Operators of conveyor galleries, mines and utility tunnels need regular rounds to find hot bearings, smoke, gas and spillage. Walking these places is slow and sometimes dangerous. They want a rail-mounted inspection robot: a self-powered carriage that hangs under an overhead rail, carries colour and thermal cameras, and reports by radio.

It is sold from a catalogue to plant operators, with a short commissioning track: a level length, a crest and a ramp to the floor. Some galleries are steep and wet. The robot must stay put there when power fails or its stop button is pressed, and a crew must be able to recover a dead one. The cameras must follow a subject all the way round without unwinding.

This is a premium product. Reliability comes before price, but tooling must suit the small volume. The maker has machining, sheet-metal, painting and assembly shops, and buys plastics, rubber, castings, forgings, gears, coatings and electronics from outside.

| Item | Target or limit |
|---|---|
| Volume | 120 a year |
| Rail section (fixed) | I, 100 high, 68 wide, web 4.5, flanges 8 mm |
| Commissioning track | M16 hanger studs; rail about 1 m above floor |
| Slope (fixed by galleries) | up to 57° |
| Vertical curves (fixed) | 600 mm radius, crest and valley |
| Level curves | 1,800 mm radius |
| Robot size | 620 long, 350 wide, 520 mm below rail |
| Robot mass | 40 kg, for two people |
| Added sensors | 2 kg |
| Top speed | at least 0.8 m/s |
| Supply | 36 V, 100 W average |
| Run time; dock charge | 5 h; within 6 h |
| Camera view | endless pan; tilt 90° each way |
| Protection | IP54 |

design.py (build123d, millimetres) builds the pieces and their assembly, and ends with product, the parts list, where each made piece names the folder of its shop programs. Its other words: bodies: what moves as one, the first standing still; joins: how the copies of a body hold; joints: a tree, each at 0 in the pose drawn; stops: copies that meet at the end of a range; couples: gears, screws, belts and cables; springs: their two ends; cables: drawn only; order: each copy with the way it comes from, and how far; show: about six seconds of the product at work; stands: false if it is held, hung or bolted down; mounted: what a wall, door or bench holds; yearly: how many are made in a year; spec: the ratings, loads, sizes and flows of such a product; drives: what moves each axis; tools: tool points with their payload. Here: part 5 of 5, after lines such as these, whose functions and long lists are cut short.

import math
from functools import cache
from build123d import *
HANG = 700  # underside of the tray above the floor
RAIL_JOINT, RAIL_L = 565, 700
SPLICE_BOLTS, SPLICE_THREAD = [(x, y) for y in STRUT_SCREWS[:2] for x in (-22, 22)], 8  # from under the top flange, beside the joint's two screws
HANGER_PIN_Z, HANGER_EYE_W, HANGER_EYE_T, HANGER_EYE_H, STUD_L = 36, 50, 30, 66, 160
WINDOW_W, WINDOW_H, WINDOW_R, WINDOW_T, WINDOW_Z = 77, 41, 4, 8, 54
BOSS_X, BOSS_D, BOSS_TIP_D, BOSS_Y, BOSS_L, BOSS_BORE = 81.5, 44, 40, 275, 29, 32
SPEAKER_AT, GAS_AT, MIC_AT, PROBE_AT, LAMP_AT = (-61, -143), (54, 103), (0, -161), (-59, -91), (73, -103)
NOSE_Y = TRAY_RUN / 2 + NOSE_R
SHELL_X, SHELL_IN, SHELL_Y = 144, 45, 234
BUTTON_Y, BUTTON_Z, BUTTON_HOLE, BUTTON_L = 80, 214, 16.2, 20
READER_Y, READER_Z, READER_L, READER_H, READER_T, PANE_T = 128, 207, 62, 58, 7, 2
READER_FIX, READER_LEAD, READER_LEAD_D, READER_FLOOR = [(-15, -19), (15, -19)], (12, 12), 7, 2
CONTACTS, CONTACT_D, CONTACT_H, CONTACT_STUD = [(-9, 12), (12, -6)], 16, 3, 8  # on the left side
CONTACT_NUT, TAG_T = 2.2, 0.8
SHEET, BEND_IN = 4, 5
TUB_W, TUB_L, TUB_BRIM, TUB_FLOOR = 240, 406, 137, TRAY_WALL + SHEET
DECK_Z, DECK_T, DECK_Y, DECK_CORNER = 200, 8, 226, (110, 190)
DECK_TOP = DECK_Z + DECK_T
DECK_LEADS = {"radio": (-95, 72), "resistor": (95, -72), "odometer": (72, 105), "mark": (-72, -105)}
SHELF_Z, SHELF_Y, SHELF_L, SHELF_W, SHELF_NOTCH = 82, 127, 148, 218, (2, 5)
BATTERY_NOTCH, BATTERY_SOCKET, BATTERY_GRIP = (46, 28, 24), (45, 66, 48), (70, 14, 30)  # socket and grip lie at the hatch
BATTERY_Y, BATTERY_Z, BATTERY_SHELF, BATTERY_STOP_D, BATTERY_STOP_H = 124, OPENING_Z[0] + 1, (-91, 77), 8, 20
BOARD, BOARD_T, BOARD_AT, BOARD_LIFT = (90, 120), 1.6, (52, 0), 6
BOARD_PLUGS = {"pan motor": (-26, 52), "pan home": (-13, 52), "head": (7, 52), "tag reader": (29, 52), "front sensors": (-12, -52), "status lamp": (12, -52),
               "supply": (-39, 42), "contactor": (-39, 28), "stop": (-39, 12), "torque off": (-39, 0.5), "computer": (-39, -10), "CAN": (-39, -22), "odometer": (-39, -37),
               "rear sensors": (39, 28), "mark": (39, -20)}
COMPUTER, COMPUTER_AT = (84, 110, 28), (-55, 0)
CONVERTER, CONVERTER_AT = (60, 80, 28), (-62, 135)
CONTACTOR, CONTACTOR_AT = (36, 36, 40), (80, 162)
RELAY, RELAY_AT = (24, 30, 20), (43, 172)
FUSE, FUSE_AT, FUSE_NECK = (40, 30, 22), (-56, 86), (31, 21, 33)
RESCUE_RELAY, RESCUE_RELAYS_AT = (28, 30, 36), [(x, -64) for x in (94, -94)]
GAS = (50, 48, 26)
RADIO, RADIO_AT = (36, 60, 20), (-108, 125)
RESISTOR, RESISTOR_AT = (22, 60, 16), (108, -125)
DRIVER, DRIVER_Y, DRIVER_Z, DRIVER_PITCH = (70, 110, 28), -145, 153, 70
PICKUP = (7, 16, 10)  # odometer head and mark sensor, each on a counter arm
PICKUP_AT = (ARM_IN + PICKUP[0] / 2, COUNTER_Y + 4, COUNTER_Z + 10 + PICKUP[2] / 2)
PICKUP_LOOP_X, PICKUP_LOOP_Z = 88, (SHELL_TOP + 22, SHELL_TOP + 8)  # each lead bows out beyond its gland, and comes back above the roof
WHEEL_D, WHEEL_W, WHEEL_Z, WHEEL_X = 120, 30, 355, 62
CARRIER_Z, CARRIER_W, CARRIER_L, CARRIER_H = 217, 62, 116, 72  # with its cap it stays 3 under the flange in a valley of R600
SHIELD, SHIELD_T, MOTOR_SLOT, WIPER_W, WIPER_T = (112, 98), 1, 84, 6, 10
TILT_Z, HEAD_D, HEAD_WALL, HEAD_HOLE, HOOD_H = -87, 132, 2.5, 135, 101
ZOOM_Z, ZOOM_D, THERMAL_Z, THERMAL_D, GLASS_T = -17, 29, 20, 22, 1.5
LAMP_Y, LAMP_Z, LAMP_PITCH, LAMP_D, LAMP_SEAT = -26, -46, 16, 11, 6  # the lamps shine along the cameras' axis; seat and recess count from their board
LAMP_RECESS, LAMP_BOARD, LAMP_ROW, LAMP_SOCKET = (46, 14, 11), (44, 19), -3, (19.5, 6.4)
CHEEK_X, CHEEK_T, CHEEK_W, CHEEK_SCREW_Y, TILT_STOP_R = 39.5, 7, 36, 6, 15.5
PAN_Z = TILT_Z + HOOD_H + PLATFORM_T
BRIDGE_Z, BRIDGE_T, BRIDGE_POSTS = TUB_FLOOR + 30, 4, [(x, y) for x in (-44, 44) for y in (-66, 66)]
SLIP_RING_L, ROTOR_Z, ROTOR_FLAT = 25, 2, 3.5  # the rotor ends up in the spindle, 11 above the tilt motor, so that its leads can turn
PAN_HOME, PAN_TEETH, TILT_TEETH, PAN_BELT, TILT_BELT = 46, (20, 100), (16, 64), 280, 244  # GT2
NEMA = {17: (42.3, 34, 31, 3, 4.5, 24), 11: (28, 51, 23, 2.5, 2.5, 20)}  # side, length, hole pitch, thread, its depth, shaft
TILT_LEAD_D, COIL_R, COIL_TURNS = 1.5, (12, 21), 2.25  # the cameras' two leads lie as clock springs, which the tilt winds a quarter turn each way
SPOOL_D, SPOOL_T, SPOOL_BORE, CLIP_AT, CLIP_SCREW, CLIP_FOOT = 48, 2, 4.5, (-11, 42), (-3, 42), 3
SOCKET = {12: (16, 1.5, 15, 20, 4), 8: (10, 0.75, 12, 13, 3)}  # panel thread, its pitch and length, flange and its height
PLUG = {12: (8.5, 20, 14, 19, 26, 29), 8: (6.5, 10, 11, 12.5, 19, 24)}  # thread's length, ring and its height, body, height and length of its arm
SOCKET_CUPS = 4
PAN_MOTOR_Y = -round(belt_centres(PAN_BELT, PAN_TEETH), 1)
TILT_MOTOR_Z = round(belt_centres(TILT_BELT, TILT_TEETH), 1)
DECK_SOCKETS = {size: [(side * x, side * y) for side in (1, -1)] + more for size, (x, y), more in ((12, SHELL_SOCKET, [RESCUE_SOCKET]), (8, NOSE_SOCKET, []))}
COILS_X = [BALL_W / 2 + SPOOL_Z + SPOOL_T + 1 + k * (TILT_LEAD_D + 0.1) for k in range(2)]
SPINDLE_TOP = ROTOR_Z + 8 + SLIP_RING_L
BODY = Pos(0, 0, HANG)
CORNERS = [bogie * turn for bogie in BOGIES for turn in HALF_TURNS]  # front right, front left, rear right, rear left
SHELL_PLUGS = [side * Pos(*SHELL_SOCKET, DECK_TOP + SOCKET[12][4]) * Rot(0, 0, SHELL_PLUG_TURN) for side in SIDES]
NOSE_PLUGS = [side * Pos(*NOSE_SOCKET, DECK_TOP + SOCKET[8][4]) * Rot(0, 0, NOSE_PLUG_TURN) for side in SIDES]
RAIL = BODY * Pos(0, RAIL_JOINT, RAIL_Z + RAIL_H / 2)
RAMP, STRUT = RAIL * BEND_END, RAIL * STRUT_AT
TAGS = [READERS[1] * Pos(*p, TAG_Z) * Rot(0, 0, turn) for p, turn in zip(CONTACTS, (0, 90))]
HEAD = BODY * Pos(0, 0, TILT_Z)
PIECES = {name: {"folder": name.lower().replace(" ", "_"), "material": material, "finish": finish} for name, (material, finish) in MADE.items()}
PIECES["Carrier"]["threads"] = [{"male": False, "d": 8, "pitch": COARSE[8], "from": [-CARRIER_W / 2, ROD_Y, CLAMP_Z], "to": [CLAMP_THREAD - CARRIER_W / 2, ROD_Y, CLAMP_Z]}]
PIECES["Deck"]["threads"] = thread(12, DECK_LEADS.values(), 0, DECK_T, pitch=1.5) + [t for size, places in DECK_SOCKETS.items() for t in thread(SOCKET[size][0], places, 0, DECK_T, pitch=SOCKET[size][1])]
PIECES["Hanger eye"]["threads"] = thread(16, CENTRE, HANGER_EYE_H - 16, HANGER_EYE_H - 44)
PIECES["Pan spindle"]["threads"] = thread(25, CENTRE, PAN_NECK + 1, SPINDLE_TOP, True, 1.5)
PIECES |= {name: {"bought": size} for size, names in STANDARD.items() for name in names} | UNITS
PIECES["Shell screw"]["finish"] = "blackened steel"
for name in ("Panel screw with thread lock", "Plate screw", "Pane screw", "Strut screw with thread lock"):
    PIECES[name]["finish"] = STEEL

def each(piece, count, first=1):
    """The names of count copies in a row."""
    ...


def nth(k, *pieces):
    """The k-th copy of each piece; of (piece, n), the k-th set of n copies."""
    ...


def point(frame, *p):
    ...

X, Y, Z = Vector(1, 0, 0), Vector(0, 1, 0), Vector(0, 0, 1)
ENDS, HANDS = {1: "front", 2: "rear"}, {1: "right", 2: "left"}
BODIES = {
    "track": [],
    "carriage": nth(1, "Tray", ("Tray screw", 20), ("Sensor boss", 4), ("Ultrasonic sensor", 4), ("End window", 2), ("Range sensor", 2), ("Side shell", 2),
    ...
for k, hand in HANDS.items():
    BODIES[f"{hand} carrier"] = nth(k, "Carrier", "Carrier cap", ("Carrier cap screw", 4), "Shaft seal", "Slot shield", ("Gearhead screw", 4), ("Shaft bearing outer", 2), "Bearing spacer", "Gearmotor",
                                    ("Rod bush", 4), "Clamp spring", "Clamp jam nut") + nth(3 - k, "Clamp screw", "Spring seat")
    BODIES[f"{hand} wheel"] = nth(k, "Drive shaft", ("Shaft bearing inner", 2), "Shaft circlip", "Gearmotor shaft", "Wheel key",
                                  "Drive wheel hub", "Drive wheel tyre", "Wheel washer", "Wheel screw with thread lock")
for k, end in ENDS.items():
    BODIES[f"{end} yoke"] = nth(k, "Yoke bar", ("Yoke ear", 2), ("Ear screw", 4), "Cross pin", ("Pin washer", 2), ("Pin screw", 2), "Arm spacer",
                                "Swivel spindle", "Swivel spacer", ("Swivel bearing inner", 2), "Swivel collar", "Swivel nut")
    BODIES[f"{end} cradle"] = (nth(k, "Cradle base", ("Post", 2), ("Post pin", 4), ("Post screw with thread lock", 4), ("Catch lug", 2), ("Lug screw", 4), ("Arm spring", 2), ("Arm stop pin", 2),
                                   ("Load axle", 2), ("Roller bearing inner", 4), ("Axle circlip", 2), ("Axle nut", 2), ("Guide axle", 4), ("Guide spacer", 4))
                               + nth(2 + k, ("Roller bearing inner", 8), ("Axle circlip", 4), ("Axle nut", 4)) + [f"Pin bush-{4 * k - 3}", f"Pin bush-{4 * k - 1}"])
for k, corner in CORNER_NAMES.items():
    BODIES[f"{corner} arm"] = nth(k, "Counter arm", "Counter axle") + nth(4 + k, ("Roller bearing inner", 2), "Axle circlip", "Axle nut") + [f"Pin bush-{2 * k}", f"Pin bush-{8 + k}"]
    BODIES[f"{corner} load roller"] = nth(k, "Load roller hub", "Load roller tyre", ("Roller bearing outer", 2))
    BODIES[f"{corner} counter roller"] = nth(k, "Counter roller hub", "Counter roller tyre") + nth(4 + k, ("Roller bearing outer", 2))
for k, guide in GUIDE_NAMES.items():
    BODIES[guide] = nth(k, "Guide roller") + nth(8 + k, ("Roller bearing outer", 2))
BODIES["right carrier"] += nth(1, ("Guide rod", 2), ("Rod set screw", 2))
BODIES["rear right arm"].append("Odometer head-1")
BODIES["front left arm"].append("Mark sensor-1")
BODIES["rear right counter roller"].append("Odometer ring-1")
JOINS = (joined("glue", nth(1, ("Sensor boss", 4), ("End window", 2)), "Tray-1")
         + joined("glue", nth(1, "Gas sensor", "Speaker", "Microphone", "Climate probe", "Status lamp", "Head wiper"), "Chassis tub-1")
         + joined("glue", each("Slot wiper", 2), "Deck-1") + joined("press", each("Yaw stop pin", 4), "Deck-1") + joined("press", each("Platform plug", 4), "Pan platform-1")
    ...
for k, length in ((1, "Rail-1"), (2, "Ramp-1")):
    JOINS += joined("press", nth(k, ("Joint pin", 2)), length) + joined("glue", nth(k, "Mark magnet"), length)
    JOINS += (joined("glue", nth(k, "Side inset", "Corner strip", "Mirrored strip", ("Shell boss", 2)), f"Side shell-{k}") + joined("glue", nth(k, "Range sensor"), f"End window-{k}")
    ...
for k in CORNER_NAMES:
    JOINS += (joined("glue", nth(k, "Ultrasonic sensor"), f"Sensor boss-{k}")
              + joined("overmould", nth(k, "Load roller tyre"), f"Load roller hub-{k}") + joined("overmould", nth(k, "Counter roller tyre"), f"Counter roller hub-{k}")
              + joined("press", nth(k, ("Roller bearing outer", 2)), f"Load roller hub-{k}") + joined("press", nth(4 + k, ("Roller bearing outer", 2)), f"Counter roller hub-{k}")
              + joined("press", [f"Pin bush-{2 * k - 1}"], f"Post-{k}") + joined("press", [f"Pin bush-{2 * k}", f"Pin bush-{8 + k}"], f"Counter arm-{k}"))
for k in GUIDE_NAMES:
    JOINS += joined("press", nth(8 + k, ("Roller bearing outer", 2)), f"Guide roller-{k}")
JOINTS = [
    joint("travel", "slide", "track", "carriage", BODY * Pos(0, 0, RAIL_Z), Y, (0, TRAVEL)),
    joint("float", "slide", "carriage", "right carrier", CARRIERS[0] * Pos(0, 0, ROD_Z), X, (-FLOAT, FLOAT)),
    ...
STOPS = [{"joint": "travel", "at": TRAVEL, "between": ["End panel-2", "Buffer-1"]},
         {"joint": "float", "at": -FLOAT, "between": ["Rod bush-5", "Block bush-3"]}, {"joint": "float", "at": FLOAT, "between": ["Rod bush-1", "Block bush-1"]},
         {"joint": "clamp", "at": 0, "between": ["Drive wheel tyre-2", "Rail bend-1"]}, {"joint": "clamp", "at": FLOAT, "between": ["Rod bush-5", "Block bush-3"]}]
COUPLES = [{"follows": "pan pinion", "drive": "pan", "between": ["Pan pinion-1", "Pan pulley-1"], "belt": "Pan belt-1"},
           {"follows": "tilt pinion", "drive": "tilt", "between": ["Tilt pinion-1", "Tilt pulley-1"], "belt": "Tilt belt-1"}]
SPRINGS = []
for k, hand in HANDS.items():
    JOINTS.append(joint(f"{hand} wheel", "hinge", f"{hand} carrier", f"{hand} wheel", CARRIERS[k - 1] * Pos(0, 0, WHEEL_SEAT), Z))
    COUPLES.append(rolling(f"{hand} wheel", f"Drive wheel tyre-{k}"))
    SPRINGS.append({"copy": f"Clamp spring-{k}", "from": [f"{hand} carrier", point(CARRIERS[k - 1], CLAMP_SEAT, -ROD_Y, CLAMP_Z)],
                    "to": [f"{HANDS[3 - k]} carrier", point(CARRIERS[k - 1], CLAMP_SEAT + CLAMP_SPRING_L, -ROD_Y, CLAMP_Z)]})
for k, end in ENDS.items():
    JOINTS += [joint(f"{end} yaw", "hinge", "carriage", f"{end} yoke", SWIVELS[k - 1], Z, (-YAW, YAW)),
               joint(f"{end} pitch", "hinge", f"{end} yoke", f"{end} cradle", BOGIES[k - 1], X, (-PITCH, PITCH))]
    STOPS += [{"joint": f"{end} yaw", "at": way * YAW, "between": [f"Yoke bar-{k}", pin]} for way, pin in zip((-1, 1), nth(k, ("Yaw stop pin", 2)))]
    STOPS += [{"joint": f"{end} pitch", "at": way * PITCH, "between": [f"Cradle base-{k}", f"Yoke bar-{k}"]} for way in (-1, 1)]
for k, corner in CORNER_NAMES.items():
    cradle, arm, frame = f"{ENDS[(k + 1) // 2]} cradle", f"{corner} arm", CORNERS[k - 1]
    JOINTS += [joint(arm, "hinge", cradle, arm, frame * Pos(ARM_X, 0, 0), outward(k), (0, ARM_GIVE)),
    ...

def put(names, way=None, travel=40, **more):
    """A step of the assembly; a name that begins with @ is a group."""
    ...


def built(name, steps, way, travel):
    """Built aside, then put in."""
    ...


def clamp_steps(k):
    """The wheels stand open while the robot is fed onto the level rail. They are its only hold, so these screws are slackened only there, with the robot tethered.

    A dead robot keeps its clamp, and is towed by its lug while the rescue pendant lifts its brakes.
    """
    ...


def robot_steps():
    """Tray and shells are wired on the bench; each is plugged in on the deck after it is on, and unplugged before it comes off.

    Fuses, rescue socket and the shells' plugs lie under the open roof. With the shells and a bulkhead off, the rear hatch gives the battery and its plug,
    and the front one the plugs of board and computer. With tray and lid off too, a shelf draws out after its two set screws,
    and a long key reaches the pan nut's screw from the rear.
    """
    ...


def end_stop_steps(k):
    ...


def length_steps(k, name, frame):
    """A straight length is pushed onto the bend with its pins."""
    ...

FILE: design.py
ORDER = [put("Rail bend-1"), *length_steps(1, "Rail", RAIL), put(each("Hanger shoe", 2), Z), put(each("Shoe screw", 8), Z), put(each("Shoe nut", 8), -Z, 20),
         put(each("Hanger eye", 2), Z, 60),
         put(each("Hanger bolt", 2), -X, 90), put(each("Hanger nut", 2), X), put(each("Hanger stud", 2), Z), put(each("Stud lock nut", 2), Z, STUD_L),
         *length_steps(2, "Ramp", RAMP), *[put(names, Plane(STRUT).z_dir) for names in ("Strut-1", each("Strut washer", 4), each("Strut screw with thread lock", 4))],
         *[put(f"{name}-{k}", path=[list(Plane(STRUT).z_dir * -20), list(Plane(STRUT).x_dir * 2 * x)])
           for k, (x, _) in enumerate(SPLICE_BOLTS, 1) for name in ("Splice washer", "Splice bolt with thread lock")], *end_stop_steps(2),
         *built("robot", robot_steps(), Y, RAIL_JOINT + RAIL_L + BOSS_Y), *clamp_steps(1), *clamp_steps(2), *end_stop_steps(1)]


def cable(d, colour, *way):
    """A cable along straight runs, with bends of three diameters. A body's name holds for the points after it."""
    body, bodies, corners = "carriage", [], []
    for item in way:
        if isinstance(item, str):
            body = item
        else:
            bodies.append(body)
            corners.append(Vector(item) + Z * (HANG + TILT_Z * (body in ("head", "ball"))))
    runs = [(b - a).normalized() for a, b in zip(corners, corners[1:])]
    through = [(bodies[0], corners[0], runs[0])]
    for body, p, a, b in zip(bodies[1:], corners[1:], runs, runs[1:]):
        back = 3.2 * d * math.tan(math.radians(a.get_angle(b)) / 2)
        through += [(body, p - a * back, a), (body, p + b * back, b)] if back > 0.01 else [(body, p, a)]
    through.append((bodies[-1], corners[-1], runs[-1]))
    return {"d": d, "finish": f"{colour} rubber", "through": [[body, [round(v, 2) for v in p], [round(v, 3) for v in run]] for body, p, run in through]}


def plug(name, z):
    """Down from the height z into a socket of the control board."""
    x, y = BOARD_AT[0] + BOARD_PLUGS[name][0], BOARD_AT[1] + BOARD_PLUGS[name][1] - SHELF_Y
    return (x, y, z), (x, y, SHELF_Z + BOARD_LIFT + BOARD_T)


def socket(size, place, floor, x, z):
    """Down from the height z into the socket of a module, x from its middle."""
    u, v = place[0] + x, place[1] + size[1] / 2 - 8
    return (u, v, z), (u, v, floor + size[2])


def driver(side, z, y, off=0):
    """From y along the wall into a servo driver's socket, z above its middle and off nearer to the wall."""
    x = side * (TUB_W / 2 - SHEET - 16 + off)
    return (x, y, DRIVER_Z + z), (x, DRIVER_Y + DRIVER[1] / 2 + 6, DRIVER_Z + z)


def battery(x):
    """Up out of the battery's socket, x from its middle, and forward over the strap."""
    u, v, w = BATTERY_SOCKET
    return (u + x, BATTERY_Y + v, BATTERY_Z + w), (u + x, BATTERY_Y + v, OVER_BATTERY), (u + x, BATTERY_Y + 6 - x / 2, OVER_BATTERY)


def fuse(x, y, out):
    """Out of a side of the fuse holder's neck; x and y run from -1 to 1 across it."""
    u, v = FUSE_AT[0] + x * FUSE_NECK[0] / 2, FUSE_AT[1] + y * FUSE_NECK[1] / 2
    return (u, v, OVER_BATTERY), (u + int(x) * out, v + int(y) * out, OVER_BATTERY)


def rescue(side, x, z):
    """Down into the rescue relay of one side, x outward from its middle."""
    return socket(RESCUE_RELAY, RESCUE_RELAYS_AT[side < 0], TUB_FLOOR, side * x, z)


def contactor(x, z):
    return socket(CONTACTOR, CONTACTOR_AT, TUB_FLOOR, x, z)


def converter(x, z):
    return socket(CONVERTER, CONVERTER_AT, TUB_FLOOR, x, z)


def computer(x, z):
    return socket(COMPUTER, (COMPUTER_AT[0], COMPUTER_AT[1] - SHELF_Y), SHELF_Z, x, z)


def gland(name, above, below):
    """Down through a gland of the deck."""
    return (*DECK_LEADS[name], above), (*DECK_LEADS[name], below)


def cups(size, k, z, x=0, y=0):
    """From the back of the deck's k-th socket of this size down to the height z."""
    u, v = DECK_SOCKETS[size][k]
    return (u + x, v + y, DECK_TOP - SOCKET[size][2] - SOCKET_CUPS), (u + x, v + y, z)


def outlet(frame, size, out, y=0):
    """Out of the arm of an angled plug."""
    *_, height, arm = PLUG[size]
    return [(frame * Pos(x, y, height)).position - Z * HANG for x in (arm, arm + out)]


def turned_round(side, *points):
    return [(side * x, side * y, z) for x, y, z in points]


def button(side):
    """From a shell's plug to its button, by a loop that lets the plug be lifted off."""
    x = SHELL_X - BUTTON_L + 5
    return outlet(SHELL_PLUGS[side < 0], 12, 27, -2.5) + turned_round(side, (104, 122, 228), (x, 122, BUTTON_Z), (x, BUTTON_Y + 8, BUTTON_Z))


def reader(side, end):
    """From a shell's plug, beside the button's lead and through the shell, to x = end in the reader's housing."""
    y, z = READER_Y + READER_LEAD[0], READER_Z + READER_LEAD[1]
    return outlet(SHELL_PLUGS[side < 0], 12, 21, 2.5) + turned_round(side, (99, y, 238), (124, y, z), (end, y, z))


def nose(side):
    """From a nose's plug over the deck's corner and down beside the hatch to the range sensor; unplugged, it comes away with the tray."""
    way = (127, 211, 214), (127, 211, 180), (120, 211, 140), (120, 211, 100), (90, 214, 72), (24, 214, WINDOW_Z + 6), (24, RANGE_Y, WINDOW_Z + 6)
    return outlet(NOSE_PLUGS[side < 0], 8, 20) + turned_round(side, *way)


def tilt_lead(k, colour):
    """From the slip ring through the left cheek and its clip, round its coil on the cable bush, and along the tilt axis to the zoom camera."""
    x, y, top, (inner, outer), count = -COILS_X[k], (k - 0.5) * (TILT_LEAD_D + 0.1), TILT_MOTOR_Z + 2 * k, COIL_R, round(8 * COIL_TURNS)
    lead = cable(TILT_LEAD_D, colour, "head", (-1, y, ROTOR_FOOT), (-1, y, OVER_MOTOR), (-28, y, OVER_MOTOR), (-34, y, top), (x, y + 4, top),
                 (x, -CLIP_AT[0], CLIP_AT[1] + 12), (x, -CLIP_AT[0], CLIP_AT[1] - 10), (x, outer, 10), (x, outer, 0))
    for n in range(1, count - 2):
        a, r = n * math.pi / 4, outer + (inner - outer) * n / count
        lead["through"].append(["head", point(HEAD, x, r * math.cos(a), -r * math.sin(a)), [0, round(-math.sin(a), 3), round(-math.cos(a), 3)]])
    lead["through"] += cable(TILT_LEAD_D, colour, "ball", (x, 0, -inner), (x, -10, -inner), (x, -10, 0), (x, y + 0.6, 0), (-21, y + 0.6, 0))["through"]
    return lead


def tag(k):
    """From a contact's tag through the pocket to the twin cable's end."""
    return [(TAGS[k] * Pos(x, 0, TAG_T / 2)).position - Z * HANG for x in (10.8, math.dist(CONTACTS[k], READER_LEAD) - 2)]


def pickup(k, name, below):
    """From a sensor on the counter arm of corner k outward, under the flange, and down through its gland by a loop that takes the bogie's whole pitch and yaw."""
    (x, y, z), (high, low) = PICKUP_AT, PICKUP_LOOP_Z
    start, turn = (Vector(point(CORNERS[k - 1], u, y - 4, z - 2)) - Z * HANG for u in (x + PICKUP[0] / 2, PICKUP_LOOP_X))
    return start, turn, "carriage", (turn.X, turn.Y, high), *gland(name, low, below)


OVER_DECK, UNDER_DECK, OVER_BATTERY, OVER_BOARD, UNDER_DRIVER = DECK_TOP + 35, DECK_Z - 14, DECK_Z - 20, SHELF_Z + 42, DRIVER_Z - DRIVER[0] / 2 - 5
RANGE_Y, SONAR_Y, RISER_Y, RING_TOP = NOSE_Y + 0.5 - WINDOW_T - 16, BOSS_Y - 28, -47, PAN_Z + SPINDLE_TOP + 2
ROTOR_FOOT, OVER_MOTOR = PAN_Z - TILT_Z + ROTOR_Z, HOOD_H - 2.3

# 36 V: battery > fuse block. Its 3 A fuse feeds the converter through the main switch; its 20 A fuse feeds the contactor and, beside it, the precharge relay.
# 42 V, 5 A from the dock: both contacts > 7.5 A fuse > the pack's charge port, whose protection board keeps them dead off the dock; 20 Ah take four hours.
# 36 V drive rail, twin 1.5 mm2, 2 x 10 A peak: contactor > right servo driver > left one. One cable from each driver carries its motor's phases, brake and encoder;
#   the right driver switches the braking resistor. The relay fills the drivers' capacitors through 22 ohm, with 1.9 A at most, before the contactor closes.
# 24 V, 1 A from the site's hold-to-run pendant: rescue socket > both rescue relays > the motors' plugs. Each relay shorts its motor's windings with two poles, and changes its brake
#   over to the pendant with the other two. The clamp stays shut, so a dead robot sinks down the ramp at about 0.1 m/s, and stops when the button is let go.
# 12 V, 10 A: converter > computer (with radio, speaker and microphone) and control board (3 A).
# Stop circuit, 12 V, two channels. The button's first contact feeds the coils of contactor and relay. Its second feeds both drivers' safe torque off, which blocks
#   their bridges and drops their brakes, even while the motors keep the drive rail alive downhill. Contactor and torque off return through one switch on the board,
#   which opens when the watchdog chip resets the controller after 0.1 s. The contactor's mirror contact shows a weld, and forbids the next start.
#   Drawing the right shell's plug opens both channels. On the board, stop and torque off have latching JST XA sockets, which no other lead fits.
# Control board: CAN to both drivers and the battery; stepper drivers for pan (1 A) and tilt (0.7 A); status lamp; inputs for odometer, mark sensor and both home switches;
#   5 V and RS-485 to the tag reader, the front sensors (climate, range, two ultrasonic) and the rear ones (gas, range, two ultrasonic).
# Slip ring: tilt motor, tilt home switch, 12 V for cameras and lamps (0.35 A), and the cameras' Ethernet to the computer. Each sensor cable has its supply, ground and signal cores in one sheath.
#   Ethernet, and 12 V with the lamps' return, cross the tilt in a high-flex PTFE lead each. The controller dims the lamps when the zoom camera reports 55 C.
# Sockets on the deck: M12 for stop button and tag reader, M12 for main switch and charge contacts, and M8 for each nose; their codings keep them apart.
# Plugs are crimped on after a lead is through its gland, on the bench. They and the ties that hold the cables every 100 mm are not drawn
CABLES = [
    cable(6, "red", *battery(0), *fuse(1, -0.3, 40)[::-1]),
    cable(4, "red", *button(-1)),
    cable(4, "red", *cups(12, 1, 160, -1.8, 1.8), (-17, -42, 160), (-17, 36, OVER_BATTERY), *fuse(0, -1, 8)[::-1]),
    cable(4, "red", *fuse(-1, 0.4, 4), (-97, 78, OVER_BATTERY), (-97, 78, 60), *converter(14, 60)),
    cable(6, "red", *fuse(-1, -0.3, 11), (-102, 58, OVER_BATTERY), (-102, 58, 84), *contactor(-7.5, 84)),
    cable(6, "red", *contactor(7.5, 68)[::-1], (108, 140, 68), (108, -16, 68), (108, -16, 127), (108, -42, 127), *driver(1, -26, -70)),
    cable(3, "red", *socket(RELAY, RELAY_AT, TUB_FLOOR, 0, 60)[::-1], (68, 194, 60), *contactor(-2.2, 60)),
    cable(6, "red", *driver(1, -18, -62)[::-1], *driver(-1, -18, -62)),
    *[cable(6, "orange", *driver(side, 0, -60)[::-1], f"{hand} carrier", (side * WHEEL_X, -36, DRIVER_Z - 6), (side * WHEEL_X, -36, CARRIER_Z - SHIELD_T - 108))
      for side, hand in ((1, "right"), (-1, "left"))],
    cable(3, "red", *socket(RESISTOR, RESISTOR_AT, DECK_TOP, 0, 240)[::-1], *gland("resistor", 240, DRIVER_Z + 28), driver(1, 28, 0, -5)[1]),
    cable(2, "red", *tag(0)),
    cable(2, "black", *tag(1)),
    cable(4, "red", *reader(-1, SHELL_X + 3)),
    cable(4, "red", *cups(12, 1, 160, 1.8, -1.8), (-12, -44, 160), (-12, 38, OVER_BATTERY), *fuse(0.5, -1, 8)[::-1]),
    cable(4, "red", *battery(-9), *fuse(1, 0.4, 36)[::-1]),
    cable(3, "white", *cups(12, 2, 161), (112, -76, 161), (112, -76, 62), *rescue(1, 6, 62)),
    cable(3, "white", *rescue(1, -6, 55)[::-1], (88, -112, 55), (-96, -112, 55), *rescue(-1, 6, 55)),
    *[cable(5, "orange", *rescue(side, 0, 71)[::-1], f"{hand} carrier", (side * WHEEL_X, -36, 71), (side * WHEEL_X, -36, CARRIER_Z - SHIELD_T - 128))
      for side, hand in ((1, "right"), (-1, "left"))],
    cable(4, "yellow", *converter(-14, 50)[::-1], (-109, 120, 50), (-109, -30, 50), (-90, RISER_Y, 50), (-90, RISER_Y, 126), *computer(-21, 126)),
    cable(4, "yellow", *converter(0, 70)[::-1], (-17, 70, 70), (-17, -20, 70), (-17, -20, OVER_BOARD + 3), *plug("supply", OVER_BOARD + 3)),
    cable(4, "yellow", *button(1)),
    cable(4, "yellow", *cups(12, 0, 176, 1.8, -1.8), (13, 40, 176), (13, -30, UNDER_DECK), *plug("stop", UNDER_DECK)),
    cable(3, "yellow", *contactor(2.2, 74)[::-1], (16, 70, 74), (16, -10, 74), (16, -10, 143), *plug("contactor", 143)),
    cable(3, "yellow", *plug("torque off", 160)[::-1], (70, -76, 174), *driver(1, 21, -72, -4)),
    cable(3, "yellow", *driver(1, 26, -66, 3)[::-1], *driver(-1, 26, -66, 3)),
    cable(3, "violet", *plug("CAN", 150)[::-1], (70, -70, 168), *driver(1, 15, -70)),
    cable(3, "violet", *driver(1, 21, -58, 2)[::-1], *driver(-1, 21, -58, 2)),
    cable(3, "violet", *driver(-1, 15, -50)[::-1], (-3, -50, 168), (-3, 62, OVER_BATTERY), *battery(9)[::-1]),
    cable(3, "black", (NEMA[17][0] / 2, PAN_MOTOR_Y, 70), (34, PAN_MOTOR_Y, 70), (26, RISER_Y, 70), (26, RISER_Y, OVER_BOARD), *plug("pan motor", OVER_BOARD)),
    cable(3, "grey", (0, PAN_HOME, BRIDGE_Z + BRIDGE_T + 4), (0, PAN_HOME, 56), (16, 20, 56), (16, -30, 56), (39, RISER_Y, 56), (39, RISER_Y, OVER_BOARD), *plug("pan home", OVER_BOARD)),
    cable(4, "black", (5, 0, RING_TOP), (5, 0, 68), (5, -38, 68), (42, -38, 62), (59, RISER_Y, 62), (59, RISER_Y, OVER_BOARD + 3), *plug("head", OVER_BOARD + 3)),
    cable(4, "blue", (-5, 0, RING_TOP), (-5, 0, 68), (-5, -38, 68), (-41, RISER_Y, 62), (-41, RISER_Y, 126), *computer(14, 126)),
    cable(4, "blue", *socket(RADIO, RADIO_AT, DECK_TOP, 0, OVER_DECK)[::-1], *gland("radio", OVER_DECK, UNDER_DECK), (-12, 45, UNDER_DECK), (-12, -84, UNDER_DECK), (-12, -84, 140), *computer(7, 140)),
    cable(3, "grey", *computer(21, OVER_BOARD)[::-1], *plug("computer", OVER_BOARD)),
    cable(2.5, "grey", (*SPEAKER_AT, TUB_FLOOR + 16), (*SPEAKER_AT, 62), (-65, RISER_Y, 62), (-65, RISER_Y, 122), *computer(-10, 122)),
    cable(2.5, "grey", (*MIC_AT, TUB_FLOOR + 10), (*MIC_AT, 70), (-56, RISER_Y, 70), (-56, RISER_Y, 122), *computer(-1, 122)),

    cable(3, "grey", (*LAMP_AT, TUB_FLOOR + 6), (*LAMP_AT, 50), (70, RISER_Y, 50), (70, RISER_Y, OVER_BOARD), *plug("status lamp", OVER_BOARD)),
    cable(3, "grey", *reader(1, SHELL_X + READER_FLOOR)),
    cable(3, "grey", *cups(12, 0, 176, -1.8, 1.8), (6, 42, 176), (6, -34, 168), (40, -44, 145), *plug("tag reader", 145)),
    *[cable(3, "grey", *nose(side)) for side in (1, -1)],
    cable(3, "grey", *cups(8, 1, 146), (-84, -92, 146), (-48, RISER_Y, 146), (-48, RISER_Y, 48), (PROBE_AT[0] - 2, PROBE_AT[1] + 2, 48), (PROBE_AT[0] - 2, PROBE_AT[1] + 2, TUB_FLOOR + 10)),
    cable(3, "grey", (PROBE_AT[0] + 2, PROBE_AT[1] - 2, TUB_FLOOR + 10), (PROBE_AT[0] + 2, PROBE_AT[1] - 2, 52), (-19, RISER_Y, 52), (-19, RISER_Y, 118), (-10, -135, 118), *plug("front sensors", 118)),
    cable(3, "grey", *socket(GAS, GAS_AT, TUB_FLOOR, -6, 64)[::-1], (11, 60, 64), (11, 12, 64), (11, 12, 149), (11, -55, 149), (44, -99, 149), (60, -99, UNDER_DRIVER), *plug("rear sensors", UNDER_DRIVER)),
    cable(3, "grey", *cups(8, 0, OVER_BATTERY), (98, 70, OVER_BATTERY), (98, 70, 54), *socket(GAS, GAS_AT, TUB_FLOOR, 6, 54)),
    *[cable(3, "grey", *[(side * x, end * y, z) for x, y, z in ((8, RANGE_Y, 46), (8, 220, 46), (BOSS_X, 220, WINDOW_Z), (BOSS_X, SONAR_Y, WINDOW_Z))]) for side in (-1, 1) for end in (-1, 1)],
    cable(3, "black", "rear right arm", *pickup(3, "odometer", UNDER_DECK), (40, 92, UNDER_DECK), (1, 50, UNDER_DECK), (1, -45, 158), *plug("odometer", 158)),
    cable(3, "black", "front left arm", *pickup(2, "mark", 140), (-20, -143, 140), (44, -143, 140), (58, -147, UNDER_DRIVER), *plug("mark", UNDER_DRIVER)),
    cable(1.5, "black", "head", (-1, 2.4, ROTOR_FOOT), (-1, 2.4, OVER_MOTOR), (-22, 6, OVER_MOTOR), (-22, 6, TILT_MOTOR_Z), (CHEEK_X - NEMA[11][1], 6, TILT_MOTOR_Z)),
    cable(1.5, "grey", "head", (-1, -2.4, ROTOR_FOOT), (-1, -2.4, OVER_MOTOR), (-28, -6, OVER_MOTOR), (-28, -6, TILT_MOTOR_Z), (-53, -6, TILT_MOTOR_Z), (-48.5, -17, 50), (-48.5, -16.9, 36.3), (-48.5, -13.3, 28.5)),
    tilt_lead(0, "blue"),
    tilt_lead(1, "black"),
    cable(2, "black", "ball", (21, 12, -6), (28, 12, -6), (28, 12, THERMAL_Z), (14, 12, THERMAL_Z)),
    *[cable(1, colour, "ball", (21, -8, z + 3), (24.2, -8, z + 3), (24.2, LAMP_Y + BOARD_T + 1.5, z), (LAMP_SOCKET[0], LAMP_Y + BOARD_T + 1.5, z))
      for colour, side in (("red", 1), ("black", -1)) for z in [LAMP_Z - LAMP_ROW + LAMP_SOCKET[1] + 0.55 * side]],
]

product = {
    "name": "Rail-mounted inspection robot",
    "yearly": 120,
    "pieces": PIECES,
    "bodies": BODIES,
    "joins": JOINS,
    "joints": JOINTS,
    "stops": STOPS,
    "couples": COUPLES,
    "springs": SPRINGS,
    "drives": [*[{"joint": "travel", "by": nth(k, "Gearmotor", "Gearmotor shaft"), "rated": 190, "peak": 270, "speed": 940, "brake": True} for k in HANDS],
               {"joint": "pan", "by": ["Pan motor-1", "Pan motor shaft-1"], "rated": 0.7, "peak": 0.8, "speed": 60},
               {"joint": "tilt", "by": ["Tilt motor-1", "Tilt motor shaft-1"], "rated": 0.35, "peak": 0.45, "speed": 40}],
    "tools": [{"on": "Chassis tub-1", "at": point(BODY, 0, -100, TUB_FLOOR), "payload_kg": 2}],
    "cables": CABLES,
    "order": ORDER,
    "show": [{"move": {"travel": 600, "tilt": 30}, "seconds": 2}, {"move": {"pan": 90, "tilt": -10}, "seconds": 1.2}, {"light": True, "move": {"pan": -90, "tilt": 45}, "seconds": 1.6},
             {"move": {"pan": 0, "tilt": 85}, "seconds": 1}, {"move": {"travel": 0, "tilt": 0}, "seconds": 2}],
    "stands": False,
    "mounted": each("Hanger stud", 2) + ["Strut-1"],
    # IP54: tub, deck, lids and hatches are a closed case inside the vented covers, with glands and sealed sockets for its leads, shields over the motors' slots and a felt ring round the hood.
    # The sensors in its floor are bedded in sealant. The ball has a gasket, and the hood is open only downward, through the narrow gap round the ball.
    "spec": {"grams": 51000, "volts": 36, "watts": 100, "run_hours": 5, "ip": 54},  # mass estimated: robot 34 kg, drawn track 17 kg
}
